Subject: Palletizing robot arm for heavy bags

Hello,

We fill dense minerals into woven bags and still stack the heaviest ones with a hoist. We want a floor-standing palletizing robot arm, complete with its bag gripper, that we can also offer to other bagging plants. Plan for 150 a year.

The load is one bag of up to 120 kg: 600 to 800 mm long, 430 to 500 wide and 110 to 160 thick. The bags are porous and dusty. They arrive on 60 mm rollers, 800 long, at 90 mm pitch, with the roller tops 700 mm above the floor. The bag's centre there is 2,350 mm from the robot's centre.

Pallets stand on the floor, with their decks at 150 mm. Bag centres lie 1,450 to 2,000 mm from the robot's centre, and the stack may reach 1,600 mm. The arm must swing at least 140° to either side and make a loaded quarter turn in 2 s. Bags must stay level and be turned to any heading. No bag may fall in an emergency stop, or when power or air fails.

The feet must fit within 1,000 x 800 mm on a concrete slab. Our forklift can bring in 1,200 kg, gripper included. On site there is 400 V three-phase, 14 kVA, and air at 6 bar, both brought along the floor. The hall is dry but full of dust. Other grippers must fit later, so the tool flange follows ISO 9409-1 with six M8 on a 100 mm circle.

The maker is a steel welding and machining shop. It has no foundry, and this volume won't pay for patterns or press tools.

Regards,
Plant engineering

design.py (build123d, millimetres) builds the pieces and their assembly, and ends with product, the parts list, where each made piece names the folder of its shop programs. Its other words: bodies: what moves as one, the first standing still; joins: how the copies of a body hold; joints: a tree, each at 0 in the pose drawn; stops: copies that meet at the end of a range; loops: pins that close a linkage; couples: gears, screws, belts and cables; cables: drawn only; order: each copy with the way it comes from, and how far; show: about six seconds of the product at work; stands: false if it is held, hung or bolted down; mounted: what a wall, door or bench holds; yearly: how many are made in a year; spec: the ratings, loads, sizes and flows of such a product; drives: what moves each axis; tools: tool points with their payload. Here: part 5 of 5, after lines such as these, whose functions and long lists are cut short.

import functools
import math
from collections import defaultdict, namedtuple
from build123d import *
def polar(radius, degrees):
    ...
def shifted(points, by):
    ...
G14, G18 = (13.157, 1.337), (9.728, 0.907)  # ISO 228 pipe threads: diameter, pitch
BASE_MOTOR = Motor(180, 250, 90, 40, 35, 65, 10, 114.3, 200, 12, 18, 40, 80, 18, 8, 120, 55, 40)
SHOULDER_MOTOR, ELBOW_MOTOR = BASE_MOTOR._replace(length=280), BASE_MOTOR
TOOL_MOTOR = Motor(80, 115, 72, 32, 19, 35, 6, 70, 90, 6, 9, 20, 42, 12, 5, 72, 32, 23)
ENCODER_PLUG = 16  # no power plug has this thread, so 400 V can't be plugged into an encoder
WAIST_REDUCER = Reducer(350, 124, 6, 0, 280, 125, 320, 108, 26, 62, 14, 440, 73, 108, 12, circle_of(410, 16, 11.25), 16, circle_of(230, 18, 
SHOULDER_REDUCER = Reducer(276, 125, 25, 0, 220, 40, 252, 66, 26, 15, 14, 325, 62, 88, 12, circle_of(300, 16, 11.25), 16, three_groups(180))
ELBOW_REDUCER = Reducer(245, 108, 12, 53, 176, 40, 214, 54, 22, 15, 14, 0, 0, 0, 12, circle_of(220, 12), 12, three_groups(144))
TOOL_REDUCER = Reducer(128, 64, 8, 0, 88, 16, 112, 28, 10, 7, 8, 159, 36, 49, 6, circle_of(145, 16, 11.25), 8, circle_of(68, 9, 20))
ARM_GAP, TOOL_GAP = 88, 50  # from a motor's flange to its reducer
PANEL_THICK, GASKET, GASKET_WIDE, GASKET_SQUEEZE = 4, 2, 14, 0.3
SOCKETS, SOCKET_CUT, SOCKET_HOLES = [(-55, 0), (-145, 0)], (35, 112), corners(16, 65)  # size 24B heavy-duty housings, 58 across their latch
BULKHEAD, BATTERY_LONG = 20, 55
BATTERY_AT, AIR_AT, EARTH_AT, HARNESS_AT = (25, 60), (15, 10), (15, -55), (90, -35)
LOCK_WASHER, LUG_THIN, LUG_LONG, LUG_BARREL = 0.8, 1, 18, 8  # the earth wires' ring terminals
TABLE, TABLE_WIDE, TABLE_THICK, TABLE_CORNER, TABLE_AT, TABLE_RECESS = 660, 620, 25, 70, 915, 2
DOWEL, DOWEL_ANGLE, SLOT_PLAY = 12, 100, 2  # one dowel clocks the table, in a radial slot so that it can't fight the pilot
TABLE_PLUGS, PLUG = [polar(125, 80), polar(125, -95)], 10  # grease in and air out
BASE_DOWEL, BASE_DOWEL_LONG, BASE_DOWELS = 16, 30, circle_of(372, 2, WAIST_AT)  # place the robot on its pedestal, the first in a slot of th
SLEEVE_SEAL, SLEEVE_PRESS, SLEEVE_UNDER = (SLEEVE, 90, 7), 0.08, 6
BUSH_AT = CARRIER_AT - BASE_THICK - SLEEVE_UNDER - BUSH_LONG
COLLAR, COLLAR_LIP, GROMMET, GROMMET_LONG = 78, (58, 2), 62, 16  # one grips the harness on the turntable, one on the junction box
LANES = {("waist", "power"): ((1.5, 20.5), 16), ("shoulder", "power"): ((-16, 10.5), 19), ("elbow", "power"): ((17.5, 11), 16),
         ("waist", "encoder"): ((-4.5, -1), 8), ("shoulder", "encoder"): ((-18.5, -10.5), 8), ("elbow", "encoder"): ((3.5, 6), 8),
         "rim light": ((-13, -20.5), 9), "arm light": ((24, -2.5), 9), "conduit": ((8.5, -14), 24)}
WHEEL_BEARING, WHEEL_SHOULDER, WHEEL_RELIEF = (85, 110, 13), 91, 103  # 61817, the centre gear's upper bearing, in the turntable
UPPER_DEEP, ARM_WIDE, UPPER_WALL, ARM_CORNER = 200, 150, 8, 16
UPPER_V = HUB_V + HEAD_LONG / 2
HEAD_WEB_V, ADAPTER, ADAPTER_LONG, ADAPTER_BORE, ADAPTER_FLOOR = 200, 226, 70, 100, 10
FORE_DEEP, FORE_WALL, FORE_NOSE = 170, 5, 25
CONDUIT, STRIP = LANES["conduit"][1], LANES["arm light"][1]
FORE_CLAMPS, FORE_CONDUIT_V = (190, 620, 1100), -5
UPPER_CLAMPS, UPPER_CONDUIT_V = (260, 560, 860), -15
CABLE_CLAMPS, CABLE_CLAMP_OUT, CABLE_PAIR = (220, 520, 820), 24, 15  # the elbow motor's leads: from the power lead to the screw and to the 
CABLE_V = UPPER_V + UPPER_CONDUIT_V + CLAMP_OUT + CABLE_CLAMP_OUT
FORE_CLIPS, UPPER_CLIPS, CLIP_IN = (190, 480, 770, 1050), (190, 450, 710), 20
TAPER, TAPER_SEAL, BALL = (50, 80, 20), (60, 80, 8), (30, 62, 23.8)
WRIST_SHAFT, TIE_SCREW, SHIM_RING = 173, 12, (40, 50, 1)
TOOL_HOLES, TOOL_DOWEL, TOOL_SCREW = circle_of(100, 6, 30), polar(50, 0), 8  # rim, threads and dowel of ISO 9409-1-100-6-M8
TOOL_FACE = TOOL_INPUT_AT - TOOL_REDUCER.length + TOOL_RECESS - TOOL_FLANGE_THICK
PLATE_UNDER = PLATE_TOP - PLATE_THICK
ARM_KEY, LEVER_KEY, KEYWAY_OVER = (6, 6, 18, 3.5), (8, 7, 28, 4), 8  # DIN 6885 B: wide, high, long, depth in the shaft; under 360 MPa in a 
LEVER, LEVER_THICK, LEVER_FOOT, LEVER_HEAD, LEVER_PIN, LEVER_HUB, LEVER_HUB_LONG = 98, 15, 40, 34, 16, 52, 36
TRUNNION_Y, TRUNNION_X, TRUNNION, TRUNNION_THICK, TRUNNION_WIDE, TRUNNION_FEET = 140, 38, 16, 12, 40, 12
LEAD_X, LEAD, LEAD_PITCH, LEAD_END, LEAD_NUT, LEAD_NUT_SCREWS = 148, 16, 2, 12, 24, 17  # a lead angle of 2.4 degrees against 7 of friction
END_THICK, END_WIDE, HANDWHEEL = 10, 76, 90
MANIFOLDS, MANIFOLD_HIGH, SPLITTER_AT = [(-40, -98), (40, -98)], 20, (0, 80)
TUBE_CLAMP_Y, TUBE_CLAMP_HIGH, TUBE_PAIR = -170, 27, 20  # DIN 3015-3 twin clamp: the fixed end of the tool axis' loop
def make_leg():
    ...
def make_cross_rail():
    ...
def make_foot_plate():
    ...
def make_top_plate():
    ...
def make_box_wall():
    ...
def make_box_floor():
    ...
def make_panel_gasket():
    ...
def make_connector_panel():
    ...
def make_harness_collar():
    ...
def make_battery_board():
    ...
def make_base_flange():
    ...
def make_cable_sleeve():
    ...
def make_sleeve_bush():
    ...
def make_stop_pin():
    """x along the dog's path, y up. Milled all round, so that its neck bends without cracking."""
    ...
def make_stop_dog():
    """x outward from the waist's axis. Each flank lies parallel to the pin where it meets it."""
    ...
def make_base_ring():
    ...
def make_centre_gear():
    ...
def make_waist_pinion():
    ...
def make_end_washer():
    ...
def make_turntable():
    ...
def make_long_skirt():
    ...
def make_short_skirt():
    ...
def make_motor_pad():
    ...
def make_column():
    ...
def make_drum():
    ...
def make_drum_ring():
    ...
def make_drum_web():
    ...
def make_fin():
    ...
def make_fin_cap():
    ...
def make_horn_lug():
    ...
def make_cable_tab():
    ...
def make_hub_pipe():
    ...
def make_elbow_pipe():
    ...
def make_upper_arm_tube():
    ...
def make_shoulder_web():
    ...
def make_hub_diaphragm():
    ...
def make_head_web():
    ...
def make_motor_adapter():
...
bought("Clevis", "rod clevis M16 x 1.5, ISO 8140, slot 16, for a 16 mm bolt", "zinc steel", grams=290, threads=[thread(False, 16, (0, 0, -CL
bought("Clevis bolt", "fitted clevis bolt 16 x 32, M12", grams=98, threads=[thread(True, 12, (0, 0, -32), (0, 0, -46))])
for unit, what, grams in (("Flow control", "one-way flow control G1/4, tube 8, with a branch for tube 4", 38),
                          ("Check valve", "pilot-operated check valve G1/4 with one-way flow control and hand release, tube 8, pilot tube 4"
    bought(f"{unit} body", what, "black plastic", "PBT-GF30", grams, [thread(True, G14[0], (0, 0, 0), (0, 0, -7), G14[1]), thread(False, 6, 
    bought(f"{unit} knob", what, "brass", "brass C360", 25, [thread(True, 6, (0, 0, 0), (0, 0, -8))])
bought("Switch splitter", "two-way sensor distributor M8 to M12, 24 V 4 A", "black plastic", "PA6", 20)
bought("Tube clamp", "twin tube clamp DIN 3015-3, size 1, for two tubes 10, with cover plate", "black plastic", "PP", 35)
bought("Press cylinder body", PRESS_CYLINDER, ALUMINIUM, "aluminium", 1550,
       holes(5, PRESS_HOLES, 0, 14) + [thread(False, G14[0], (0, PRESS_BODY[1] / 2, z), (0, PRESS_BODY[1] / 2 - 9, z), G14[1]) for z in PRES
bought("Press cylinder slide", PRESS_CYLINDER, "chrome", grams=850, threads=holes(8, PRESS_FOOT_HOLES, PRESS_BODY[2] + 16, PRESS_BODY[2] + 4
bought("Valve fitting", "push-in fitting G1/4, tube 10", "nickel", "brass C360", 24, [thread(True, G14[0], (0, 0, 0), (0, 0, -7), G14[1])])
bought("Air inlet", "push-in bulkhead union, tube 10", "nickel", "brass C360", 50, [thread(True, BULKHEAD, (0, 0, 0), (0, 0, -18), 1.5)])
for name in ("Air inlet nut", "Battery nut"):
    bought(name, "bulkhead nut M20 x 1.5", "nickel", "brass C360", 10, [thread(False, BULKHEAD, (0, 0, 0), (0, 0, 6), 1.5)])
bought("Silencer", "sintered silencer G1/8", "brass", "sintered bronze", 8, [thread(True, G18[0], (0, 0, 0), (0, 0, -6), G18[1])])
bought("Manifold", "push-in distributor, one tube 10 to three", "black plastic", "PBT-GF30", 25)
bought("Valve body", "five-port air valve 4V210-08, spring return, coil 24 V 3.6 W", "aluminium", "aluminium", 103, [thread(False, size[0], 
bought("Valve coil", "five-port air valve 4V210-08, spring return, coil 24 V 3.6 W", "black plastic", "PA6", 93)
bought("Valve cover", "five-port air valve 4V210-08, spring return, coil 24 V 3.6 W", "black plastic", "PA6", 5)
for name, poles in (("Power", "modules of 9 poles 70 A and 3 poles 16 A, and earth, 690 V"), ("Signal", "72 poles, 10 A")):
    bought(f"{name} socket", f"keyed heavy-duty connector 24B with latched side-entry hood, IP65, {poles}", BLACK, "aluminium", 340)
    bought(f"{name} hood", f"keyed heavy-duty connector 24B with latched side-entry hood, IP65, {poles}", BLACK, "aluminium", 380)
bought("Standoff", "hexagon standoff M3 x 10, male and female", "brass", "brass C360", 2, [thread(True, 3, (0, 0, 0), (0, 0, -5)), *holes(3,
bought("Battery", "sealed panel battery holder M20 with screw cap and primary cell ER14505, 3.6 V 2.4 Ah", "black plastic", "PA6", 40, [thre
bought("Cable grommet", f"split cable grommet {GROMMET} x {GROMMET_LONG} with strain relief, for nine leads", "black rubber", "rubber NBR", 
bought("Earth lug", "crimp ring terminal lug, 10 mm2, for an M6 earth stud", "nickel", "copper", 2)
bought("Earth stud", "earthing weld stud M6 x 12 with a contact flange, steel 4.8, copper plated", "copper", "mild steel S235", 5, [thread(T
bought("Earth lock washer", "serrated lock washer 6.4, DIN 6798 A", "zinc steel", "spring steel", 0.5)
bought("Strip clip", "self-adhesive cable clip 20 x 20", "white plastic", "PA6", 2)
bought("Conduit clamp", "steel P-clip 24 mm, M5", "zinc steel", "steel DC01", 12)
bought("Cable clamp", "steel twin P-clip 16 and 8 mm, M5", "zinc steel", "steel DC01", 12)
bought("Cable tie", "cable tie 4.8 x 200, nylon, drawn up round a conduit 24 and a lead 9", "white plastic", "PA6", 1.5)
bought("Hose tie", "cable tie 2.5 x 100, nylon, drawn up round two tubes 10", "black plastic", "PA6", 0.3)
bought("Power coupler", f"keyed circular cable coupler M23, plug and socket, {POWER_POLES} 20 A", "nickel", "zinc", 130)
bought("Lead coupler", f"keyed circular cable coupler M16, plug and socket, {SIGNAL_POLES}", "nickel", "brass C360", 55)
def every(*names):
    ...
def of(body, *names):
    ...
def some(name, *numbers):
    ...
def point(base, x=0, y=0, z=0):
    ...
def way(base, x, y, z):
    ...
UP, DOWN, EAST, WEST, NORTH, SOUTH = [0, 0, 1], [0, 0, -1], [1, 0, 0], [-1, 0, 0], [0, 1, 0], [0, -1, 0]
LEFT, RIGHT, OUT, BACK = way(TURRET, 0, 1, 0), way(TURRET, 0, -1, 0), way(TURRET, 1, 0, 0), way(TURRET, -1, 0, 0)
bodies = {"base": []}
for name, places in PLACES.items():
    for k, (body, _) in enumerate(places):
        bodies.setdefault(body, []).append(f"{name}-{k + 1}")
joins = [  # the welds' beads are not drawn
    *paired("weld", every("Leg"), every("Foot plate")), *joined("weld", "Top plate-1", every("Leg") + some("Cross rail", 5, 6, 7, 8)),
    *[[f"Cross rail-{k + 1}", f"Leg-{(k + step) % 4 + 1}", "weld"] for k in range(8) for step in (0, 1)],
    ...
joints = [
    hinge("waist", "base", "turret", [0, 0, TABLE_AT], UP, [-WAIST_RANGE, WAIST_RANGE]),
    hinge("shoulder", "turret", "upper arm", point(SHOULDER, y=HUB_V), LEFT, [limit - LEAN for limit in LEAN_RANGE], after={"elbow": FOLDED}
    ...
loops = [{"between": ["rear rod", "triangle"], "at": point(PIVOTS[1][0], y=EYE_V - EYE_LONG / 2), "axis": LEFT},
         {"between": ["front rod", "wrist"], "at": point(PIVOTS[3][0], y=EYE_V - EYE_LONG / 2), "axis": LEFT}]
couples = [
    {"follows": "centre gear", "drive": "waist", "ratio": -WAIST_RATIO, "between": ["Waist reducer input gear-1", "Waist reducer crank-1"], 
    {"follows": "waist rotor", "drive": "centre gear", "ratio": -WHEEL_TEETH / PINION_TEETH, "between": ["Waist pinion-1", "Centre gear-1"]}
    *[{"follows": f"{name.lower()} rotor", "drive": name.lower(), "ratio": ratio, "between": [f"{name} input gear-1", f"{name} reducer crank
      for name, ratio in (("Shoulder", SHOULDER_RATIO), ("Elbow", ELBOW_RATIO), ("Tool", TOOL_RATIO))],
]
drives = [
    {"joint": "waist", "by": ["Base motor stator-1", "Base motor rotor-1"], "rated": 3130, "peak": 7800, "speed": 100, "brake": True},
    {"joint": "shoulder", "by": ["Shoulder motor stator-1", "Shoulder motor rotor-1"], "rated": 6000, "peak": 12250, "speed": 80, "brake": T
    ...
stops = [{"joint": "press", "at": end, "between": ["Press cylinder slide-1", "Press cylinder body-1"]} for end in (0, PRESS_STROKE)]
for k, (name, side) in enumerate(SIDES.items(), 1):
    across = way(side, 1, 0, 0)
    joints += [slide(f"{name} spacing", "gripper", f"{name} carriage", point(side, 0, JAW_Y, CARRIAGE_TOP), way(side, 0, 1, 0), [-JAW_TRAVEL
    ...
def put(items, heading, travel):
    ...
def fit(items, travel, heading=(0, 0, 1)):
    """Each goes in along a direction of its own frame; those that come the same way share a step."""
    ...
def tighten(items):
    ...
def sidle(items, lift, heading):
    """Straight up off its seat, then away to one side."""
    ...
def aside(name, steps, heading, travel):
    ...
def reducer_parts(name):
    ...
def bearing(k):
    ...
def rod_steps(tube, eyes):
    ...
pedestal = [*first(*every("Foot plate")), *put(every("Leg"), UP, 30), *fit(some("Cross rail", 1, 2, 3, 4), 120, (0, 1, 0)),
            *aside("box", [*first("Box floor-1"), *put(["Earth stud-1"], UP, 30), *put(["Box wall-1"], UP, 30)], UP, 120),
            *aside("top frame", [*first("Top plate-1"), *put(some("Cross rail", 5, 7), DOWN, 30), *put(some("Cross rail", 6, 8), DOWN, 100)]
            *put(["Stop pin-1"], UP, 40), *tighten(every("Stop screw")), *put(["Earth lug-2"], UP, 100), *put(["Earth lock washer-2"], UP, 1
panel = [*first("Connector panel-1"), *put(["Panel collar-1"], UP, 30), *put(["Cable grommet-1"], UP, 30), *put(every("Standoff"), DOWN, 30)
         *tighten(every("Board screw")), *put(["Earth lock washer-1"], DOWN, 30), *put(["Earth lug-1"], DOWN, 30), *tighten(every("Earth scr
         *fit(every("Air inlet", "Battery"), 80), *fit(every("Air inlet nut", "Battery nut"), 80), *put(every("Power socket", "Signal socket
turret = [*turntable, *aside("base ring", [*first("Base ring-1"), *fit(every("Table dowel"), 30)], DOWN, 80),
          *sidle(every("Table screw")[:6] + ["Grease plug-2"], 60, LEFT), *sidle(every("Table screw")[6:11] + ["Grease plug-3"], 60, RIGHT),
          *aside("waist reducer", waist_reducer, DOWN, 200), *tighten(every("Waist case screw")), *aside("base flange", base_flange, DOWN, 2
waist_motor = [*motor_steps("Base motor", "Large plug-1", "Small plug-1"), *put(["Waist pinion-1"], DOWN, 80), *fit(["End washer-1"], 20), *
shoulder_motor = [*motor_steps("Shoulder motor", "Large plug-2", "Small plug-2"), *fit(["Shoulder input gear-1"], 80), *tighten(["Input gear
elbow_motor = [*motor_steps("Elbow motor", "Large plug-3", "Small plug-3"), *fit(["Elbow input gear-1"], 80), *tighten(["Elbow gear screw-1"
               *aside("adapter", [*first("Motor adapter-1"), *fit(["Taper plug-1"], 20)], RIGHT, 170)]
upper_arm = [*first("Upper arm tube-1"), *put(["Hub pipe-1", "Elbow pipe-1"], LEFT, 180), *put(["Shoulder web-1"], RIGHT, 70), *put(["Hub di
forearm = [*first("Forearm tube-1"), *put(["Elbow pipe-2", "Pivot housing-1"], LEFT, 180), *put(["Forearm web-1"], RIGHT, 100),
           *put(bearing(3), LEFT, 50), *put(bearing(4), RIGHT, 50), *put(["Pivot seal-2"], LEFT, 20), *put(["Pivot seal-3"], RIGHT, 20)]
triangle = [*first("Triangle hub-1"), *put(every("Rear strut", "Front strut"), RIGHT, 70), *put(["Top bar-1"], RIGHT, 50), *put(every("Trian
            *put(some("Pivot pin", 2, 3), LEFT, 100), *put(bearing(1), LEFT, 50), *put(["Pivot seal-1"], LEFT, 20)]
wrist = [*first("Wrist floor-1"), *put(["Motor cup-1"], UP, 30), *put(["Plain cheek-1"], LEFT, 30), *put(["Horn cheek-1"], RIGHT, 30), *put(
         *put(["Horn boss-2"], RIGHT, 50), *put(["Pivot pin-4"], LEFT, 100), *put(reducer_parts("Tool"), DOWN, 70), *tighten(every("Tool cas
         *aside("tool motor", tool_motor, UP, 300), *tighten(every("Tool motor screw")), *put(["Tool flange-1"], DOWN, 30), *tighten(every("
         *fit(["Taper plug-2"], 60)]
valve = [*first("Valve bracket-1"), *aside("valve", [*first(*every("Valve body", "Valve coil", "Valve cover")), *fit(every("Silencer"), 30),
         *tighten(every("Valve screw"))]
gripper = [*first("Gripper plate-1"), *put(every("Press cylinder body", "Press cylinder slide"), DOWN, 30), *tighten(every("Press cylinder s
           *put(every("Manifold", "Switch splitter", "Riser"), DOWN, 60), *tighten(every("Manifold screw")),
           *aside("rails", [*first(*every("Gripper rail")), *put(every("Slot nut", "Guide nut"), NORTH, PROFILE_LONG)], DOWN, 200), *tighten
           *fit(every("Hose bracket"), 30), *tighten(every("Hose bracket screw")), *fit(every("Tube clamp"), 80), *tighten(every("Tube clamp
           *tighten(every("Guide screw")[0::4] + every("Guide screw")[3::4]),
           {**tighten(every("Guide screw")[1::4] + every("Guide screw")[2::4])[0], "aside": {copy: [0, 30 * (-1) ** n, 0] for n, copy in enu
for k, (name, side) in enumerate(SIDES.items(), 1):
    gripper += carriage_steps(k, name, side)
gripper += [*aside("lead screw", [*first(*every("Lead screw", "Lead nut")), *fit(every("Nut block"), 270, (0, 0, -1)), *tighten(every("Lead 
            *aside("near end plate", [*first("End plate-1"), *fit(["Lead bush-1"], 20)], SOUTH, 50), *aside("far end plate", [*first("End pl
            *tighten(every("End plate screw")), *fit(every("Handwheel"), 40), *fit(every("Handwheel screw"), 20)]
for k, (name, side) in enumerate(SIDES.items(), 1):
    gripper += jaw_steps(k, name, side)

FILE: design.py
order = [
    *pedestal, *put(every("Anchor"), UP, 30), *aside("turret", turret, UP, 200), *sidle(every("Base screw"), -160, SOUTH),
    {"put": ["Panel gasket-1"], "path": [[0, 0, 150], [0, -400, 0]]}, {"group": "panel", "steps": panel}, {"put": ["@panel"], "path": [[0, 0, 150], [0, -400, 0]]}, *tighten(every("Panel screw")),
    *sidle(every("Power hood", "Signal hood"), 40, SOUTH),
    *put(["Motor pad-1"], UP, 50), *aside("waist motor", waist_motor, UP, 100), *tighten(every("Waist motor screw")),
    *put(reducer_parts("Shoulder"), LEFT, 100), *tighten(every("Shoulder case screw")), *fit(some("Grease plug", 4, 5), 80),
    *aside("shoulder motor", shoulder_motor, RIGHT, 160), *tighten(every("Shoulder motor screw")),
    *aside("upper arm", upper_arm, LEFT, 50), *tighten(every("Upper arm screw")), *fit(of("upper arm", "Grease plug"), 130),
    *put(reducer_parts("Elbow"), RIGHT, 100), *tighten(every("Elbow case screw")), *aside("elbow motor", elbow_motor, LEFT, 200), *tighten(every("Elbow motor screw")),
    *aside("forearm", forearm, RIGHT, 100), *tighten(every("Forearm screw")), *fit(of("forearm", "Grease plug"), 60), *put(["Stub shaft-1"], RIGHT, 70), *tighten(every("Stub screw")),
    *aside("wrist", wrist, OUT, 200), *put(["Wrist shaft-1"], RIGHT, 210), *fit(every("Shim ring"), 30), *fit(every("Wrist shim"), 20), *fit(every("Wrist cap"), 50),
    *tighten(every("Wrist shaft screw")), *fit(every("Wrist cover"), 20), *tighten(every("Wrist cap screw")),
    *aside("triangle", triangle, RIGHT, 100), *put(bearing(2), RIGHT, 50), *put(["Hub nut-1"], RIGHT, 30), *put(["Hub cap-1"], RIGHT, 30), *tighten(every("Hub cap screw")),
    *put(every("Pin spacer"), RIGHT, 50), *aside("rear rod", rod_steps("Rear rod tube-1", (1, 2)), RIGHT, 50), *aside("front rod", rod_steps("Front rod tube-1", (3, 4)), RIGHT, 50),
    *put(every("Pin nut"), RIGHT, 30), *put(every("Eye cap"), RIGHT, 30), *tighten(every("Eye cap screw")),
    *aside("valve bracket", valve, LEFT, 30), *tighten(every("Valve bracket screw")),
    *aside("gripper", gripper, DOWN, 50), *tighten(every("Gripper screw")), *[step for unit in AIR_UNITS for step in put([f"{unit} body-3", f"{unit} knob-3"], SOUTH, 20)],
    *put(["Press plate-1"], DOWN, 30), *fit(every("Press plate screw"), 30), *put(["Press pad-1"], DOWN, 30),
    *fit(every("Strip clip", "Conduit clamp", "Cable clamp"), 30), *tighten(every("Clamp screw")), *put(["Power coupler-1"], UP, 100), *put(["Lead coupler-1"], UP, 100), {"put": every("Cable tie", "Hose tie"), "in_place": "tied"},
]


# ---- Cables. The cabinet (isolator, 32 A breaker, line choke, four servo drives, 24 V supply with fused outputs, brake relays, safety relay, stop buttons,
# air filter, regulator, safety dump valve and pressure switch) stands apart and is left out.
# Rails, all through the lid of the closed junction box in the pedestal:
#   400 V three-phase, 14 kVA: one drive for each motor, by the power connector; earth from its two earth screws to the stud in the lid and to the pedestal's stud
#     on the box's floor, 10 mm2 each, and to each motor in its cable. The pedestal's strap is long enough to stay on while the lid is off
#   24 V DC, 10 A, from the cabinet: brakes, valve, jaw switches and light strips;  5 V DC, 0.3 A each, from the drives: encoders; both by the signal connector
#   3.6 V, 2.4 Ah cell, changed from outside, fused at 50 mA on the battery board: keeps the four encoders' turn counts;  air, 6 bar, by the bulkhead union
# Loads; all motor contacts bear 630 V and 70 A (M40), the tool's 20 A (M23); only the encoders have M16 plugs:
#   waist, elbow motor: drives 1, 3; 21 A, 52 A peak; 16 mm cable, 4 x 6 mm2, 90 C (54 A), with a pair for the brake (24 V, 1.1 A, brake relays 1 and 3)
#   shoulder motor: drive 2; 26 A, 65 A peak; 19 mm cable, 4 x 10 mm2, 90 C (75 A), with a pair for the brake (24 V, 1.3 A, brake relay 2)
#   tool motor: drive 4; 3.5 A, 11 A peak; 8 mm cable in the conduit, 4 x 1 mm2 (15 A), with a pair for the brake (24 V, 0.4 A, brake relay 4)
#   encoders: feedback inputs of drives 1 to 4; screened cable, four pairs (data, 5 V, battery, the winding's thermal protector); the tool's runs in the conduit
#   valve coil: output 1, 24 V, 0.15 A; without current the jaws shut, and the press plate follows them through its flow control.  Light strips: output 2, 24 V, 1.5 A
#   jaw switches: inputs 1 and 2, in the valve's six-core lead through the conduit; the arm lifts only when both jaws are shut
#   pressure switch: input 3; under 5.5 bar the arm stops. The check valves keep the air in the shut jaws and in the press, and the end locks hold the jaws shut
#   stop buttons and gate switch: two channels into the safety relay, which takes the torque off all drives, drops the brakes and opens the dump valve.
#     Output 1 keeps its state until the line is empty, so no cylinder starts, and jaws and press stay under pressure while the arm brakes
# The harness hangs free for 840 mm between its two grommets: the waist twists it by 190 degrees a metre, and it is robot cable, good for 360.
# What lies in the conduit is drawn only outside it, and a lead's stripped cores in the box as one
WORLD, RUBBER, HOSE, MILKY, CORES, EARTH = Location(), "black rubber", "#e3c326 plastic", "white plastic", "grey plastic", "#7fb325 plastic"
STRIPPED_AT = -14


def via(body, base, *stations):
    return [[body, point(base, *place), way(base, *heading)] for place, heading in stations]


def cable(d, finish, *runs):
    return {"d": d, "finish": finish, "through": [station for run in runs for station in run]}


def from_box(lane):
    """Out of the junction box, up through the waist's sleeve and the turntable's grommet."""
    at = LANES[lane][0]
    return (via("base", LOWER_GROMMET, ((*at, STRIPPED_AT), UP), ((*at, GROMMET_LONG), UP)) + via("turret", TURRET, ((*at, BUSH_AT), UP))
            + via("turret", UPPER_GROMMET, ((*at, GROMMET_LONG), UP)))


def cores(lane, socket, y):
    """From a lead's end in the box to its contacts."""
    start = via("base", LOWER_GROMMET, ((*LANES[lane][0], STRIPPED_AT), DOWN))
    return cable(5, CORES, start, via("base", PANEL_AT, ((SOCKETS[0][0] + 60, y / 2 - 30, -45), WEST)), via("base", SOCKET_FRAMES[socket], ((0, y, -14), UP)))


def into_plug(body, axis, kind):
    d, plug = PLUG_FRAMES[axis, kind]
    return via(body, plug, (plug_mouth(d), WEST))


def along_arm(body, base, places, v, z):
    return via(body, base, *[((x, v, z), EAST) for x in places])


def to_elbow(kind, u, last):
    (v, high), d = PAIR_LANES[kind]
    v, back = CABLE_V + v, UPPER_DEEP / 2 + high
    return cable(d, RUBBER, from_box(("elbow", kind)), via("turret", TURRET, ((u, v - 90, 1090), (-0.2, 0.75, 0.6)), ((-90, v, 1270), (-0.1, 0.1, 1))),
                 along_arm("upper arm", UPPER, CABLE_CLAMPS, v, back), via("upper arm", UPPER, (last, (0.2, 1, 0))), into_plug("upper arm", "elbow", kind))


def to_shoulder(kind, *stations):
    return cable(LANES["shoulder", kind][1], RUBBER, from_box(("shoulder", kind)), via("turret", TURRET, *stations), into_plug("turret", "shoulder", kind))


def to_waist(kind, *stations):
    return cable(LANES["waist", kind][1], RUBBER, from_box(("waist", kind)), via("turret", TURRET, *stations), into_plug("turret", "waist", kind))


def to_jaw(name, side):
    """A dip and an arch between the rails, which leave a tube slack when the jaws are set wide."""
    if name == "near":
        return via("gripper", GRIP, ((66 * side, -150, -236), SOUTH), ((35 * side, -255, -133), (-0.3 * side, -1, 0)))
    return via("gripper", GRIP, ((73 * side, 0, PLATE_UNDER - 30), (0, 1, -0.3)), ((66 * side, 120, -243), NORTH), ((40 * side, 245, -123 - 8 * side), (-0.4 * side, 1, 0)))


def to_cylinder(name, k):
    """From manifold k to a jaw cylinder's check valve (0), which shuts the jaw, or to its rear flow control (1)."""
    (x, y), side = MANIFOLDS[k], math.copysign(1, MANIFOLDS[k][0])
    start = ((x + 10 * side, y + 11, PLATE_UNDER - 10), NORTH) if name == "far" else ((x + 12 * side, y, PLATE_UNDER - MANIFOLD_HIGH), DOWN)
    beside = [((-26, 59, -20), DOWN)] * k
    return cable(8, HOSE, via("gripper", GRIP, start), to_jaw(name, side), via(f"{name} cylinder", CYLINDERS[name], *beside, ((0, 59, CYLINDER_PORTS[k] + 28), DOWN)))


def to_press(k, *stations):
    """From manifold k to the press cylinder's check valve (0), which lowers the plate, or to its flow control (1)."""
    x, y = MANIFOLDS[k]
    return cable(8, HOSE, via("gripper", GRIP, ((math.copysign(28, x), y, PLATE_UNDER - MANIFOLD_HIGH), DOWN), *stations), via("gripper", PORTS["press", AIR_UNITS[k]], ((0, -28, 20), NORTH)))


def to_switch(name):
    (x, y), (u, v, w) = SPLITTER_AT, SWITCH_LEAD
    far = [((x + 10, y + 11, PLATE_UNDER - 10), NORTH), ((-35, 150, -243), NORTH), ((-45, 260, -158), NORTH)]
    near = [((x + 20, y, PLATE_UNDER - 10), EAST), ((84, 0, -138), SOUTH), ((80, -150, -248), SOUTH), ((60, -265, -148), SOUTH)]
    return cable(3, RUBBER, via("gripper", GRIP, *(far if name == "far" else near)), via(f"{name} cylinder", CYLINDERS[name], ((u, v, SWITCH_AT + w), DOWN)))


def tool_loop(out, up):
    """Only its ends are held, at the valve and in the tube clamp: 720 mm at least, of which half a turn of the tool takes 600."""
    return (via("wrist", GRIP, ((-205 - out - 1.5 * up, -130, -120 + up), (-0.6, 0.7, -0.35))) + via("wrist", HOSE_TIE, ((0, out, up), EAST))
            + via("wrist", GRIP, ((-215, 90 + out, -148 + up), EAST), ((-170 + out, 40, -148 + up), SOUTH), ((-185 + out, -110, -154 + up), (-0.1, -1, -0.1))))


def from_valve(k):
    """From one of the valve's outlets, in a loop over the hose bracket, to a manifold."""
    (port, *_), (x, y), lane = VALVE_PORTS[1 + k], MANIFOLDS[k], TUBE_PAIR * (0.5 - k)
    return cable(10, HOSE, via("wrist", VALVE, ((port[0], port[1] + 21, port[2]), NORTH)), tool_loop(0, 10 - 10 * k),
                 via("gripper", TUBE_CLAMP, ((-15, lane, TUBE_CLAMP_HIGH / 2), EAST), ((15, lane, TUBE_CLAMP_HIGH / 2), EAST)), via("gripper", GRIP, ((x, y - 11, PLATE_UNDER - 10), NORTH)))


def from_conduit(v, z):
    return via("forearm", FORE, ((CONDUIT_END[0], FORE_CONDUIT_V + v, CONDUIT_END[2] + z), EAST))


def to_tool(kind, d, lane, *loop):
    """A service loop beside the forearm's nose, long enough for the wrist's whole swing, ends in the coupler; the motor's own lead goes on from it."""
    return [cable(d, RUBBER, from_conduit(*lane), via("wrist", WRIST, *loop), via("wrist", COUPLERS[kind], ((0, 0, 0), UP))),
            cable(d, RUBBER, via("wrist", COUPLERS[kind], ((0, 0, COUPLER_SIZES[kind][1]), UP)), into_plug("wrist", "tool", kind))]


def over_the_elbow(up):
    return [station for _, tie in PLACES["Cable tie"] for station in via("upper arm", tie, ((0, 0, up), EAST))]


def round_the_rim():
    """Along the turntable's edge, from its front right corner by the left side to the last clip."""
    stations = []
    for k, (x, y) in enumerate([(1, -1), (1, 1), (-1, 1)]):
        centre = (x * (TABLE / 2 - TABLE_CORNER), y * (TABLE_WIDE / 2 - TABLE_CORNER))
        stations += [((*shifted([polar(TABLE_CORNER + STRIP_UP, a)], centre)[0], RIM_UP), (*polar(1, a + 90), 0)) for a in range(90 * k - 90, 90 * k + 1, 45)]
    return stations + [((-TABLE / 2 - STRIP_UP, 100, RIM_UP), SOUTH)]


CONDUIT_END = (1150, FORE_CONDUIT_V, FORE_DEEP / 2 + CONDUIT_UP)
cables = [
    cable(32, RUBBER, via("base", SOCKET_FRAMES["Power"], (HOOD_MOUTH, SOUTH)), via("base", WORLD, ((-15, -390, 95), (0.2, -1, -0.5)), ((-10, -600, 17), SOUTH))),
    cable(18, RUBBER, via("base", SOCKET_FRAMES["Signal"], (HOOD_MOUTH, SOUTH)), via("base", WORLD, ((-45, -400, 88), (0.3, -1, -0.5)), ((-37, -600, 10), SOUTH))),
    to_waist("power", ((-20, 115, 1050), (-0.5, 0.7, 0.5)), ((-190, 168, 1150), (-1, -0.1, 0.35))),
    to_waist("encoder", ((-25, 110, 1100), (-0.5, 0.6, 0.6)), ((-150, 145, 1205), (-1, -0.3, 0.4))),
    to_shoulder("power", ((-16, -48, 1014), SOUTH), ((-16, -96, 992), (0, -1, -1)), ((-25, -260, 1010), (-0.1, -1, 0.8))),
    to_shoulder("encoder", ((-22, -45, 990), SOUTH), ((-28, -100, 962), (0, -1, -0.4)), ((10, -290, 1000), (0.2, -1, 0.7))),
    to_elbow("power", -5, (930, 360, 100)), to_elbow("encoder", -25, (900, 380, 95)),
    cable(CONDUIT, RUBBER, from_box("conduit"), via("turret", TURRET, ((-5, 70, 1090), (-0.2, 0.7, 0.7)), ((-90, 160, 1270), (-0.1, 0.1, 1))),
          along_arm("upper arm", UPPER, UPPER_CLAMPS, UPPER_V + UPPER_CONDUIT_V, UPPER_DEEP / 2 + CONDUIT_UP),
          via("upper arm", ELBOW, ((-190, 285, 0), (0.1, 0.6, 0.8))), over_the_elbow(0), via("forearm", ELBOW, ((135, 25, 85), (0.65, -0.4, -0.65))),
          along_arm("forearm", FORE, (*FORE_CLAMPS, CONDUIT_END[0]), *CONDUIT_END[1:])),
    *[cable(STRIP, RUBBER, from_box(light)) for light in ("rim light", "arm light")],
    cable(STRIP, MILKY, from_box("rim light")[-1:], via("turret", TURRET, ((-10, -55, 990), SOUTH), ((-5, -110, 964), (0.1, -1, -0.3)), ((40, -280, 985), (0.5, -1, -0.1)), ((170, -335, 945), (1, 0, -0.3)), *round_the_rim())),
    cable(STRIP, MILKY, from_box("arm light")[-1:], via("turret", TURRET, ((25, 150, 1075), (-0.1, 0.9, 0.4)), ((-75, 250, 1260), (-0.2, 0.1, 1))),
          along_arm("upper arm", UPPER, UPPER_CLIPS, UPPER_V + ARM_WIDE / 2 + STRIP_UP, UPPER_DEEP / 2 - CLIP_IN),
          via("upper arm", UPPER, ((850, 268, 135), (1, 0.25, 0.3))), via("upper arm", ELBOW, ((-195, 315, 10), (0.1, 0.4, 0.9))),
          over_the_elbow((CONDUIT + STRIP) / 2), via("forearm", ELBOW, ((135, 88, 80), (0.4, 0, -0.9))),
          along_arm("forearm", FORE, FORE_CLIPS, ARM_WIDE / 2 + STRIP_UP, FORE_DEEP / 2 - CLIP_IN)),
    *to_tool("power", 8, (6, -2), ((100, 55, 72), (0.2, 1, 0)), ((55, 180, 80), WEST), ((12, 140, 92), SOUTH)),
    *to_tool("encoder", 6, (3, 6), ((70, 35, 100), NORTH), ((0, 105, 125), (-0.2, 1, 0)), ((35, 140, 128), EAST)),
    cable(6, RUBBER, from_conduit(-1, -7), via("wrist", WRIST, ((70, 55, 72), (-0.1, 1, 0)), ((80, 135, 52), (0.7, 0.5, -0.5)), ((240, 140, 10), EAST), ((410, 145, 70), (1, 0, 0.2))),
          via("wrist", VALVE, ((36, -31, 11), EAST))),
    cable(10, HOSE, from_conduit(-6, 2), via("wrist", WRIST, ((200, 75, 85), (1, 0.3, 0.35)), ((385, 110, 255), EAST)), via("wrist", VALVE, ((0, -38.5, 11), NORTH))),
    from_valve(0), from_valve(1), *[to_cylinder(name, k) for name in SIDES for k in (0, 1)],
    *[cable(4, HOSE, via(f"{name} cylinder", PORTS[name, "Flow control"], (PILOT_BRANCH, EAST), ((PILOT_PORT[0] + 3, PILOT_BRANCH[1] - 17, PILOT_PORT[2]), SOUTH)),
            via(f"{name} cylinder", PORTS[name, "Check valve"], (PILOT_PORT, SOUTH))) for name in SIDES],
    to_press(0, ((-54, -59, -196), (0.22, 0.96, -0.37))), to_press(1, ((46, -72, -213), (0.35, 0.5, -1)), ((58, -46, -264), (0, 0.3, -1))),
    cable(4, HOSE, via("gripper", PORTS["press", "Flow control"], (PILOT_BRANCH, EAST)), via("gripper", PORTS["press", "Check valve"], ((PILOT_PORT[0] + 18, 32, PILOT_PORT[2]), WEST), (PILOT_PORT, SOUTH))),

    cable(5, RUBBER, via("wrist", VALVE, ((62, -28, 22), UP), ((55, 5, 50), (-0.2, 1, 0))), tool_loop(11, 10), via("gripper", TUBE_CLAMP, ((0, 21, TUBE_CLAMP_HIGH / 2), EAST)),
          via("gripper", GRIP, ((-82, -60, -136), NORTH), ((-75, 40, -136), NORTH), ((SPLITTER_AT[0] - 20, SPLITTER_AT[1], PLATE_UNDER - 10), EAST))),
    *[to_switch(name) for name in SIDES],
    *[cores(lane, "Power" if "power" in lane else "Signal", 10 * k - 45) for k, lane in enumerate(LANES)], cores("conduit", "Power", 20),
    cable(10, HOSE, via("base", PANEL_AT, ((*AIR_AT, PANEL_THICK - 18), DOWN), ((47, -7, -52), (1, -0.5, 0))), from_box("conduit")[:1]),
    cable(3, RUBBER, via("base", BATTERY_FRAME, ((9, 0, 5 - BATTERY_LONG), EAST)), via("base", BOARD_FRAME, ((22, 14, 9), DOWN))),
    cable(5, RUBBER, via("base", BOARD_FRAME, ((28, -8, 9), UP)), via("base", PANEL_AT, ((100, 80, -50), WEST), ((-60, 70, -45), WEST)), via("base", SOCKET_FRAMES["Signal"], ((0, 48, -14), UP))),
    cable(6, EARTH, via("base", EARTH_FRAME, ((-LUG_LONG, 0, LUG_BARREL / 2), WEST)), via("base", PANEL_AT, ((-40, -15, -35), (-0.3, 1, -0.3)), ((-52, 25, -40), NORTH)), via("base", SOCKET_FRAMES["Power"], ((0, 48, -14), UP))),
    cable(6, EARTH, via("base", STUD_FRAME, ((-LUG_LONG, 0, LUG_BARREL / 2), WEST)),
          via("base", BOX_AT, ((-172, -15, 5), NORTH), ((-120, 45, 5), EAST), ((-80, -10, 5), SOUTH), ((-52, -62, 12), (0.7, -0.2, 0.7))), via("base", SOCKET_FRAMES["Power"], ((11, -50, -14), UP))),
]

if __name__ == "__main__":
    assembly = Compound(children=[
        *copies("Foot plate", make_foot_plate()),  # Foot plate
        *copies("Anchor", anchor()),  # Anchor
        *copies("Leg", make_leg()),  # Leg
        *copies("Cross rail", make_cross_rail()),  # Cross rail
        *copies("Top plate", make_top_plate()),  # Top plate
        *copies("Box wall", make_box_wall()),  # Box wall
        *copies("Box floor", make_box_floor()),  # Box floor
        *copies("Panel gasket", make_panel_gasket()),  # Panel gasket
        *copies("Connector panel", make_connector_panel()),  # Connector panel
        *copies("Panel collar", make_harness_collar()),  # Panel collar
        *copies("Panel screw"),  # Panel screw
        *copies("Power socket", base_socket()),  # Power socket
        *copies("Power hood", base_hood()),  # Power hood
        *copies("Socket screw"),  # Socket screw
        *copies("Signal socket", base_socket()),  # Signal socket
        *copies("Signal hood", base_hood()),  # Signal hood
        *copies("Standoff", standoff()),  # Standoff
        *copies("Battery board", make_battery_board()),  # Battery board
        *copies("Battery", battery()),  # Battery
        *copies("Battery nut", bulkhead_nut()),  # Battery nut
        *copies("Board screw"),  # Board screw
        *copies("Earth lock washer", ring(6.4, 11, LOCK_WASHER, 0.1)),  # Earth lock washer
        *copies("Earth lug", ring_terminal()),  # Earth lug
        *copies("Earth screw"),  # Earth screw
        *copies("Earth nut", hex_nut(6)),  # Earth nut
        *copies("Earth stud", earth_stud()),  # Earth stud
        *copies("Air inlet", bulkhead_union()),  # Air inlet
        *copies("Air inlet nut", bulkhead_nut()),  # Air inlet nut
        *copies("Base flange", make_base_flange()),  # Base flange
        *copies("Cable sleeve", make_cable_sleeve()),  # Cable sleeve
        *copies("Sleeve bush", make_sleeve_bush()),  # Sleeve bush
        *copies("Bush screw"),  # Bush screw
        *copies("Base flange screw"),  # Base flange screw
        *copies("Stop pin", make_stop_pin()),  # Stop pin
        *copies("Stop dowel", stop_dowel()),  # Stop dowel
        *copies("Stop screw"),  # Stop screw
        *copies("Base dowel", dowel(BASE_DOWEL, BASE_DOWEL_LONG)),  # Base dowel
        *copies("Cable grommet", cable_grommet()),  # Cable grommet
        *copies("Base screw"),  # Base screw
        *copies("Waist reducer case", reducer_case(WAIST_REDUCER)),  # Waist reducer case
        *copies("Waist reducer bearing", reducer_bearing(WAIST_REDUCER)),  # Waist reducer bearing
        *copies("Waist reducer seal", reducer_seal(WAIST_REDUCER)),  # Waist reducer seal
        *copies("Waist reducer carrier", reducer_carrier(WAIST_REDUCER)),  # Waist reducer carrier
        *copies("Waist reducer disc", reducer_disc(WAIST_REDUCER)),  # Waist reducer disc
        *copies("Waist reducer crank", reducer_crank(WAIST_REDUCER)),  # Waist reducer crank
        *copies("Waist reducer input bearing", ring(100.04, WAIST_REDUCER.hollow, 13)),  # Waist reducer input bearing
        *copies("Waist reducer input gear", hollow_input_gear()),  # Waist reducer input gear
        *copies("Centre gear", make_centre_gear()),  # Centre gear
        *copies("Centre gear screw"),  # Centre gear screw
        *copies("Centre bearing inner ring", ball_ring(WHEEL_BEARING, 1, True)),  # Centre bearing inner ring
        *copies("Centre bearing outer ring", ball_ring(WHEEL_BEARING, 1, False)),  # Centre bearing outer ring
        *copies("Stop dog", make_stop_dog()),  # Stop dog
        *copies("Stop buffer", stop_buffer()),  # Stop buffer
        *copies("Waist case screw"),  # Waist case screw
        *copies("Base ring", make_base_ring()),  # Base ring
        *copies("Table dowel", dowel(DOWEL, 32)),  # Table dowel
        *copies("Table screw"),  # Table screw
        *copies("Sleeve seal", lip_seal(*SLEEVE_SEAL)),  # Sleeve seal
        *copies("Grease plug", grease_plug()),  # Grease plug
        *copies("Taper plug", set_screw(PLUG, 8)),  # Taper plug
        *copies("Base motor housing", motor_housing(BASE_MOTOR)),  # Base motor housing
        *copies("Base motor stator", motor_stator(BASE_MOTOR)),  # Base motor stator
        *copies("Base motor cover", motor_cover(BASE_MOTOR)),  # Base motor cover
        *copies("Base motor rotor", motor_rotor(BASE_MOTOR)),  # Base motor rotor
        *copies("Base motor bearing", motor_bearing(BASE_MOTOR)),  # Base motor bearing
        *copies("Base motor seal", motor_seal(BASE_MOTOR)),  # Base motor seal
        *copies("Base motor brake", motor_brake(BASE_MOTOR)),  # Base motor brake
        *copies("Base motor encoder", motor_encoder(BASE_MOTOR)),  # Base motor encoder
        *copies("Base motor O-ring", o_ring(BASE_MOTOR)),  # Base motor O-ring
        *copies("Large plug", angle_plug(BASE_MOTOR.power_plug)),  # Large plug
        *copies("Power plug", angle_plug(TOOL_MOTOR.power_plug)),  # Power plug
        *copies("Small plug", angle_plug(ENCODER_PLUG)),  # Small plug
        *copies("Waist motor screw"),  # Waist motor screw
        *copies("Waist pinion", make_waist_pinion()),  # Waist pinion
        *copies("End washer", make_end_washer()),  # End washer
        *copies("End screw"),  # End screw
        *copies("Turntable", make_turntable()),  # Turntable
        *copies("Harness collar", make_harness_collar()),  # Harness collar
        *copies("Long skirt", make_long_skirt()),  # Long skirt
        *copies("Short skirt", make_short_skirt()),  # Short skirt
        *copies("Motor pad", make_motor_pad()),  # Motor pad
        *copies("Column", make_column()),  # Column
        *copies("Drum", make_drum()),  # Drum
        *copies("Drum ring", make_drum_ring()),  # Drum ring
        *copies("Drum web", make_drum_web()),  # Drum web
        *copies("Fin", make_fin()),  # Fin
        *copies("Fin cap", make_fin_cap()),  # Fin cap
        *copies("Horn lug", make_horn_lug()),  # Horn lug
        *copies("Horn boss", make_horn_boss()),  # Horn boss
        *copies("Cable tab", make_cable_tab()),  # Cable tab
        *copies("Shoulder motor housing", motor_housing(SHOULDER_MOTOR)),  # Shoulder motor housing
        *copies("Shoulder motor stator", motor_stator(SHOULDER_MOTOR)),  # Shoulder motor stator
        *copies("Shoulder motor cover", motor_cover(SHOULDER_MOTOR)),  # Shoulder motor cover
        *copies("Shoulder motor rotor", motor_rotor(SHOULDER_MOTOR)),  # Shoulder motor rotor
        *copies("Shoulder motor bearing", motor_bearing(SHOULDER_MOTOR)),  # Shoulder motor bearing
        *copies("Shoulder motor seal", motor_seal(SHOULDER_MOTOR)),  # Shoulder motor seal
        *copies("Shoulder motor brake", motor_brake(SHOULDER_MOTOR)),  # Shoulder motor brake
        *copies("Shoulder motor encoder", motor_encoder(SHOULDER_MOTOR)),  # Shoulder motor encoder
        *copies("Shoulder motor O-ring", o_ring(SHOULDER_MOTOR)),  # Shoulder motor O-ring
        *copies("Shoulder motor screw"),  # Shoulder motor screw
        *copies("Shoulder input gear", input_gear(SHOULDER_REDUCER, SHOULDER_MOTOR, ARM_GAP)),  # Shoulder input gear
        *copies("Input gear screw"),  # Input gear screw
        *copies("Shoulder reducer case", reducer_case(SHOULDER_REDUCER)),  # Shoulder reducer case
        *copies("Shoulder reducer bearing", reducer_bearing(SHOULDER_REDUCER)),  # Shoulder reducer bearing
        *copies("Shoulder reducer seal", reducer_seal(SHOULDER_REDUCER)),  # Shoulder reducer seal
        *copies("Shoulder reducer carrier", reducer_carrier(SHOULDER_REDUCER)),  # Shoulder reducer carrier
        *copies("Shoulder reducer disc", reducer_disc(SHOULDER_REDUCER)),  # Shoulder reducer disc
        *copies("Shoulder reducer crank", reducer_crank(SHOULDER_REDUCER)),  # Shoulder reducer crank
        *copies("Shoulder case screw"),  # Shoulder case screw
        *copies("Shoulder web", make_shoulder_web()),  # Shoulder web
        *copies("Upper arm screw"),  # Upper arm screw
        *copies("Hub pipe", make_hub_pipe()),  # Hub pipe
        *copies("Hub diaphragm", make_hub_diaphragm()),  # Hub diaphragm
        *copies("Upper arm tube", make_upper_arm_tube()),  # Upper arm tube
        *copies("Elbow pipe", make_elbow_pipe()),  # Elbow pipe
        *copies("Head web", make_head_web()),  # Head web
        *copies("Motor adapter", make_motor_adapter()),  # Motor adapter
        *copies("Elbow motor housing", motor_housing(ELBOW_MOTOR)),  # Elbow motor housing
        *copies("Elbow motor stator", motor_stator(ELBOW_MOTOR)),  # Elbow motor stator
        *copies("Elbow motor cover", motor_cover(ELBOW_MOTOR)),  # Elbow motor cover
        *copies("Elbow motor rotor", motor_rotor(ELBOW_MOTOR)),  # Elbow motor rotor
        *copies("Elbow motor bearing", motor_bearing(ELBOW_MOTOR)),  # Elbow motor bearing
        *copies("Elbow motor seal", motor_seal(ELBOW_MOTOR)),  # Elbow motor seal
        *copies("Elbow motor brake", motor_brake(ELBOW_MOTOR)),  # Elbow motor brake
        *copies("Elbow motor encoder", motor_encoder(ELBOW_MOTOR)),  # Elbow motor encoder
        *copies("Elbow motor O-ring", o_ring(ELBOW_MOTOR)),  # Elbow motor O-ring
        *copies("Elbow motor screw"),  # Elbow motor screw
        *copies("Elbow input gear", input_gear(ELBOW_REDUCER, ELBOW_MOTOR, ADAPTER_LONG + ARM_GAP)),  # Elbow input gear
        *copies("Elbow gear screw"),  # Elbow gear screw
        *copies("Elbow reducer case", reducer_case(ELBOW_REDUCER)),  # Elbow reducer case
        *copies("Elbow reducer bearing", reducer_bearing(ELBOW_REDUCER)),  # Elbow reducer bearing
        *copies("Elbow reducer seal", reducer_seal(ELBOW_REDUCER)),  # Elbow reducer seal
        *copies("Elbow reducer carrier", reducer_carrier(ELBOW_REDUCER)),  # Elbow reducer carrier
        *copies("Elbow reducer disc", reducer_disc(ELBOW_REDUCER)),  # Elbow reducer disc
        *copies("Elbow reducer crank", reducer_crank(ELBOW_REDUCER)),  # Elbow reducer crank
        *copies("Elbow case screw"),  # Elbow case screw
        *copies("Forearm web", make_forearm_web()),  # Forearm web
        *copies("Forearm screw"),  # Forearm screw
        *copies("Forearm tube", make_forearm_tube()),  # Forearm tube
        *copies("Pivot housing", make_pivot_housing()),  # Pivot housing
        *copies("Stub shaft", make_stub_shaft()),  # Stub shaft
        *copies("Stub screw"),  # Stub screw
        *copies("Triangle hub", make_triangle_hub()),  # Triangle hub
        *copies("Taper cup", taper_ring(False)),  # Taper cup
        *copies("Taper cone", taper_ring(True)),  # Taper cone
        *copies("Pivot seal", lip_seal(*TAPER_SEAL)),  # Pivot seal
        *copies("Hub nut", lock_nut(TAPER[0], 70, 14)),  # Hub nut
        *copies("Hub cap", make_hub_cap()),  # Hub cap
        *copies("Hub cap screw"),  # Hub cap screw
        *copies("Triangle boss", make_triangle_boss()),  # Triangle boss
        *copies("Top bar", make_top_bar()),  # Top bar
        *copies("Rear strut", make_rear_strut()),  # Rear strut
        *copies("Front strut", make_front_strut()),  # Front strut
        *copies("Rear rod tube", make_rear_rod_tube()),  # Rear rod tube
        *copies("Front rod tube", make_front_rod_tube()),  # Front rod tube
        *copies("Pivot pin", make_pivot_pin()),  # Pivot pin
        *copies("Pin spacer", make_pin_spacer()),  # Pin spacer
        *copies("Rod eye", make_rod_eye()),  # Rod eye
        *copies("Eye bearing outer ring", ball_ring(BALL, 2, False)),  # Eye bearing outer ring
        *copies("Eye bearing inner ring", ball_ring(BALL, 2, True)),  # Eye bearing inner ring
        *copies("Pin nut", lock_nut(BALL[0], 45, 9)),  # Pin nut
        *copies("Eye cap", make_eye_cap()),  # Eye cap
        *copies("Eye cap screw"),  # Eye cap screw
        *copies("Wrist shim", make_wrist_shim()),  # Wrist shim
        *copies("Wrist cap", make_wrist_cap()),  # Wrist cap
        *copies("Shim ring", ring(*SHIM_RING, 0.1)),  # Shim ring
        *copies("Wrist shaft screw"),  # Wrist shaft screw
        *copies("Wrist cover", make_wrist_cover()),  # Wrist cover
        *copies("Wrist cap screw"),  # Wrist cap screw
        *copies("Wrist shaft", make_wrist_shaft()),  # Wrist shaft
        *copies("Plain cheek", make_plain_cheek()),  # Plain cheek
        *copies("Horn cheek", make_horn_cheek()),  # Horn cheek
        *copies("Wrist front", make_wrist_front()),  # Wrist front
        *copies("Wrist floor", make_wrist_floor()),  # Wrist floor
        *copies("Motor cup", make_motor_cup()),  # Motor cup
        *copies("Tool motor housing", motor_housing(TOOL_MOTOR)),  # Tool motor housing
        *copies("Tool motor stator", motor_stator(TOOL_MOTOR)),  # Tool motor stator
        *copies("Tool motor cover", motor_cover(TOOL_MOTOR)),  # Tool motor cover
        *copies("Tool motor rotor", motor_rotor(TOOL_MOTOR)),  # Tool motor rotor
        *copies("Tool motor bearing", motor_bearing(TOOL_MOTOR)),  # Tool motor bearing
        *copies("Tool motor seal", motor_seal(TOOL_MOTOR)),  # Tool motor seal
        *copies("Tool motor brake", motor_brake(TOOL_MOTOR)),  # Tool motor brake
        *copies("Tool motor encoder", motor_encoder(TOOL_MOTOR)),  # Tool motor encoder
        *copies("Tool motor O-ring", o_ring(TOOL_MOTOR)),  # Tool motor O-ring
        *copies("Tool motor screw"),  # Tool motor screw
        *copies("Tool input gear", input_gear(TOOL_REDUCER, TOOL_MOTOR, TOOL_GAP)),  # Tool input gear
        *copies("Tool gear screw"),  # Tool gear screw
        *copies("Tool reducer case", reducer_case(TOOL_REDUCER)),  # Tool reducer case
        *copies("Tool reducer bearing", reducer_bearing(TOOL_REDUCER)),  # Tool reducer bearing
        *copies("Tool reducer seal", reducer_seal(TOOL_REDUCER)),  # Tool reducer seal
        *copies("Tool reducer carrier", reducer_carrier(TOOL_REDUCER)),  # Tool reducer carrier
        *copies("Tool reducer disc", reducer_disc(TOOL_REDUCER)),  # Tool reducer disc
        *copies("Tool reducer crank", reducer_crank(TOOL_REDUCER)),  # Tool reducer crank
        *copies("Tool case screw"),  # Tool case screw
        *copies("Tool flange", make_tool_flange()),  # Tool flange
        *copies("Flange screw"),  # Flange screw
        *copies("Flange dowel", dowel(TOOL_SCREW, 20)),  # Flange dowel
        *copies("Valve bracket", make_valve_bracket()),  # Valve bracket
        *copies("Valve bracket screw"),  # Valve bracket screw
        *copies("Valve body", valve_body()),  # Valve body
        *copies("Valve coil", valve_coil()),  # Valve coil
        *copies("Valve cover", valve_cover()),  # Valve cover
        *copies("Valve screw"),  # Valve screw
        *copies("Valve fitting", push_in(G14[0], 10, 7)),  # Valve fitting
        *copies("Silencer", silencer()),  # Silencer
        *copies("Gripper plate", make_gripper_plate()),  # Gripper plate
        *copies("Gripper screw"),  # Gripper screw
        *copies("Riser screw"),  # Riser screw
        *copies("Riser", make_riser()),  # Riser
        *copies("Gripper rail", make_gripper_rail()),  # Gripper rail
        *copies("Slot nut", slot_nut(6)),  # Slot nut
        *copies("Guide rail", guide_rail()),  # Guide rail
        *copies("Guide block", guide_block()),  # Guide block
        *copies("Guide nut", slot_nut(4)),  # Guide nut
        *copies("Guide screw"),  # Guide screw
        *copies("Hose bracket", make_hose_bracket()),  # Hose bracket
        *copies("Hose bracket screw"),  # Hose bracket screw
        *copies("Manifold", manifold()),  # Manifold
        *copies("Switch splitter", manifold()),  # Switch splitter
        *copies("Manifold screw"),  # Manifold screw
        *copies("Tube clamp", tube_clamp()),  # Tube clamp
        *copies("Tube clamp screw"),  # Tube clamp screw
        *copies("Press cylinder body", press_body()),  # Press cylinder body
        *copies("Press cylinder slide", press_slide()),  # Press cylinder slide
        *copies("Press cylinder screw"),  # Press cylinder screw
        *copies("Press plate", make_press_plate()),  # Press plate
        *copies("Press pad", make_press_pad()),  # Press pad
        *copies("Press plate screw", button_screw()),  # Press plate screw
        *copies("Lead screw", lead_screw()),  # Lead screw
        *copies("Handwheel", handwheel()),  # Handwheel
        *copies("Handwheel screw", set_screw(5, 8)),  # Handwheel screw
        *copies("End plate", make_end_plate()),  # End plate
        *copies("Lead bush", wrapped_bush(LEAD_END, END_THICK)),  # Lead bush
        *copies("End plate screw"),  # End plate screw
        *copies("Carriage", make_carriage()),  # Carriage
        *copies("Guide block screw"),  # Guide block screw
        *copies("Nut block", make_nut_block()),  # Nut block
        *copies("Lead nut", lead_nut()),  # Lead nut
        *copies("Lead nut screw"),  # Lead nut screw
        *copies("Nut block screw"),  # Nut block screw
        *copies("Trunnion block", make_trunnion_block()),  # Trunnion block
        *copies("Trunnion bush", wrapped_bush(TRUNNION, TRUNNION_THICK)),  # Trunnion bush
        *copies("Trunnion screw"),  # Trunnion screw
        *copies("Jaw cylinder body", cylinder_body()),  # Jaw cylinder body
        *copies("Jaw cylinder rod", cylinder_rod()),  # Jaw cylinder rod
        *copies("Clevis", clevis()),  # Clevis
        *copies("Clevis bolt", clevis_bolt()),  # Clevis bolt
        *copies("Clevis nut", hex_nut(12)),  # Clevis nut
        *copies("Flow control body", flow_control(False)),  # Flow control body
        *copies("Flow control knob", flow_knob()),  # Flow control knob
        *copies("Check valve body", flow_control(True)),  # Check valve body
        *copies("Check valve knob", flow_knob()),  # Check valve knob
        *copies("Jaw switch", jaw_switch()),  # Jaw switch
        *copies("Pillow block housing", pillow_housing()),  # Pillow block housing
        *copies("Pillow block ring", pillow_ring()),  # Pillow block ring
        *copies("Pillow set screw", set_screw(5, 5)),  # Pillow set screw
        *copies("Pillow washer", ring(10.5, 20, 2, 0.1)),  # Pillow washer
        *copies("Pillow screw"),  # Pillow screw
        *copies("Pillow nut", hex_nut(10)),  # Pillow nut
        *copies("Jaw shaft", make_jaw_shaft()),  # Jaw shaft
        *copies("Lever key", parallel_key(*LEVER_KEY)),  # Lever key
        *copies("Arm key", parallel_key(*ARM_KEY)),  # Arm key
        *copies("Lever hub", make_lever_hub()),  # Lever hub
        *copies("Jaw lever", make_jaw_lever()),  # Jaw lever
        *copies("Lever bush", wrapped_bush(LEVER_PIN, LEVER_THICK)),  # Lever bush
        *copies("Lever set screw", set_screw(6, 10)),  # Lever set screw
        *copies("Swing arm", make_swing_arm()),  # Swing arm
        *copies("Tine bar", make_tine_bar()),  # Tine bar
        *copies("Upper bar screw"),  # Upper bar screw
        *copies("Lower bar screw"),  # Lower bar screw
        *copies("Tine post", make_tine_post()),  # Tine post
        *copies("Tine", make_tine()),  # Tine
        *copies("Tine screw"),  # Tine screw
        *copies("Post screw"),  # Post screw
        *copies("Strip clip", strip_clip()),  # Strip clip
        *copies("Conduit clamp", conduit_clamp()),  # Conduit clamp
        *copies("Cable clamp", cable_clamp()),  # Cable clamp
        *copies("Clamp screw"),  # Clamp screw
        *copies("Cable tie", cable_tie(CONDUIT, STRIP, 4.8)),  # Cable tie
        *copies("Hose tie", cable_tie(10, 10, 2.5)),  # Hose tie
        *copies("Power coupler", lead_coupler(*COUPLER_SIZES["power"])),  # Power coupler
        *copies("Lead coupler", lead_coupler(*COUPLER_SIZES["encoder"])),  # Lead coupler
    ])

SHUT, OPEN = {"far grip": 75, "near grip": 75, "press": 50}, {"far grip": 0, "near grip": 0, "press": 0}

product = {
    "name": "Four-axis bag palletizer, kg",
    "yearly": 150,
    "pieces": PIECES, "bodies": bodies, "joins": joins, "joints": joints, "stops": stops, "loops": loops, "couples": couples, "drives": drives, "cables": cables, "order": order,
    "tools": [{"on": "Tool flange-1", "at": point(GRIP, z=TOOL_FACE), "payload_kg": 120}],
    "stands": False, "mounted": every("Foot plate", "Anchor"),
    "show": [{"move": {"shoulder": 10, "elbow": -2}, "seconds": 0.9}, {"move": SHUT, "seconds": 0.5}, {"move": {"shoulder": -26, "elbow": -8}, "seconds": 1},
             {"move": {"waist": 100, "tool": -10}, "seconds": 1.4}, {"move": {"shoulder": 24, "elbow": 18, "tool": 80}, "seconds": 1.2}, {"move": OPEN, "seconds": 0.5},
             {"move": {"shoulder": -10, "elbow": -5}, "seconds": 0.8}, {"move": {"waist": 0, "shoulder": 0, "elbow": 0, "tool": 0}, "seconds": 1.4}],
    "spec": {"grams": 870000, "volts": 400, "watts": 14000},
}
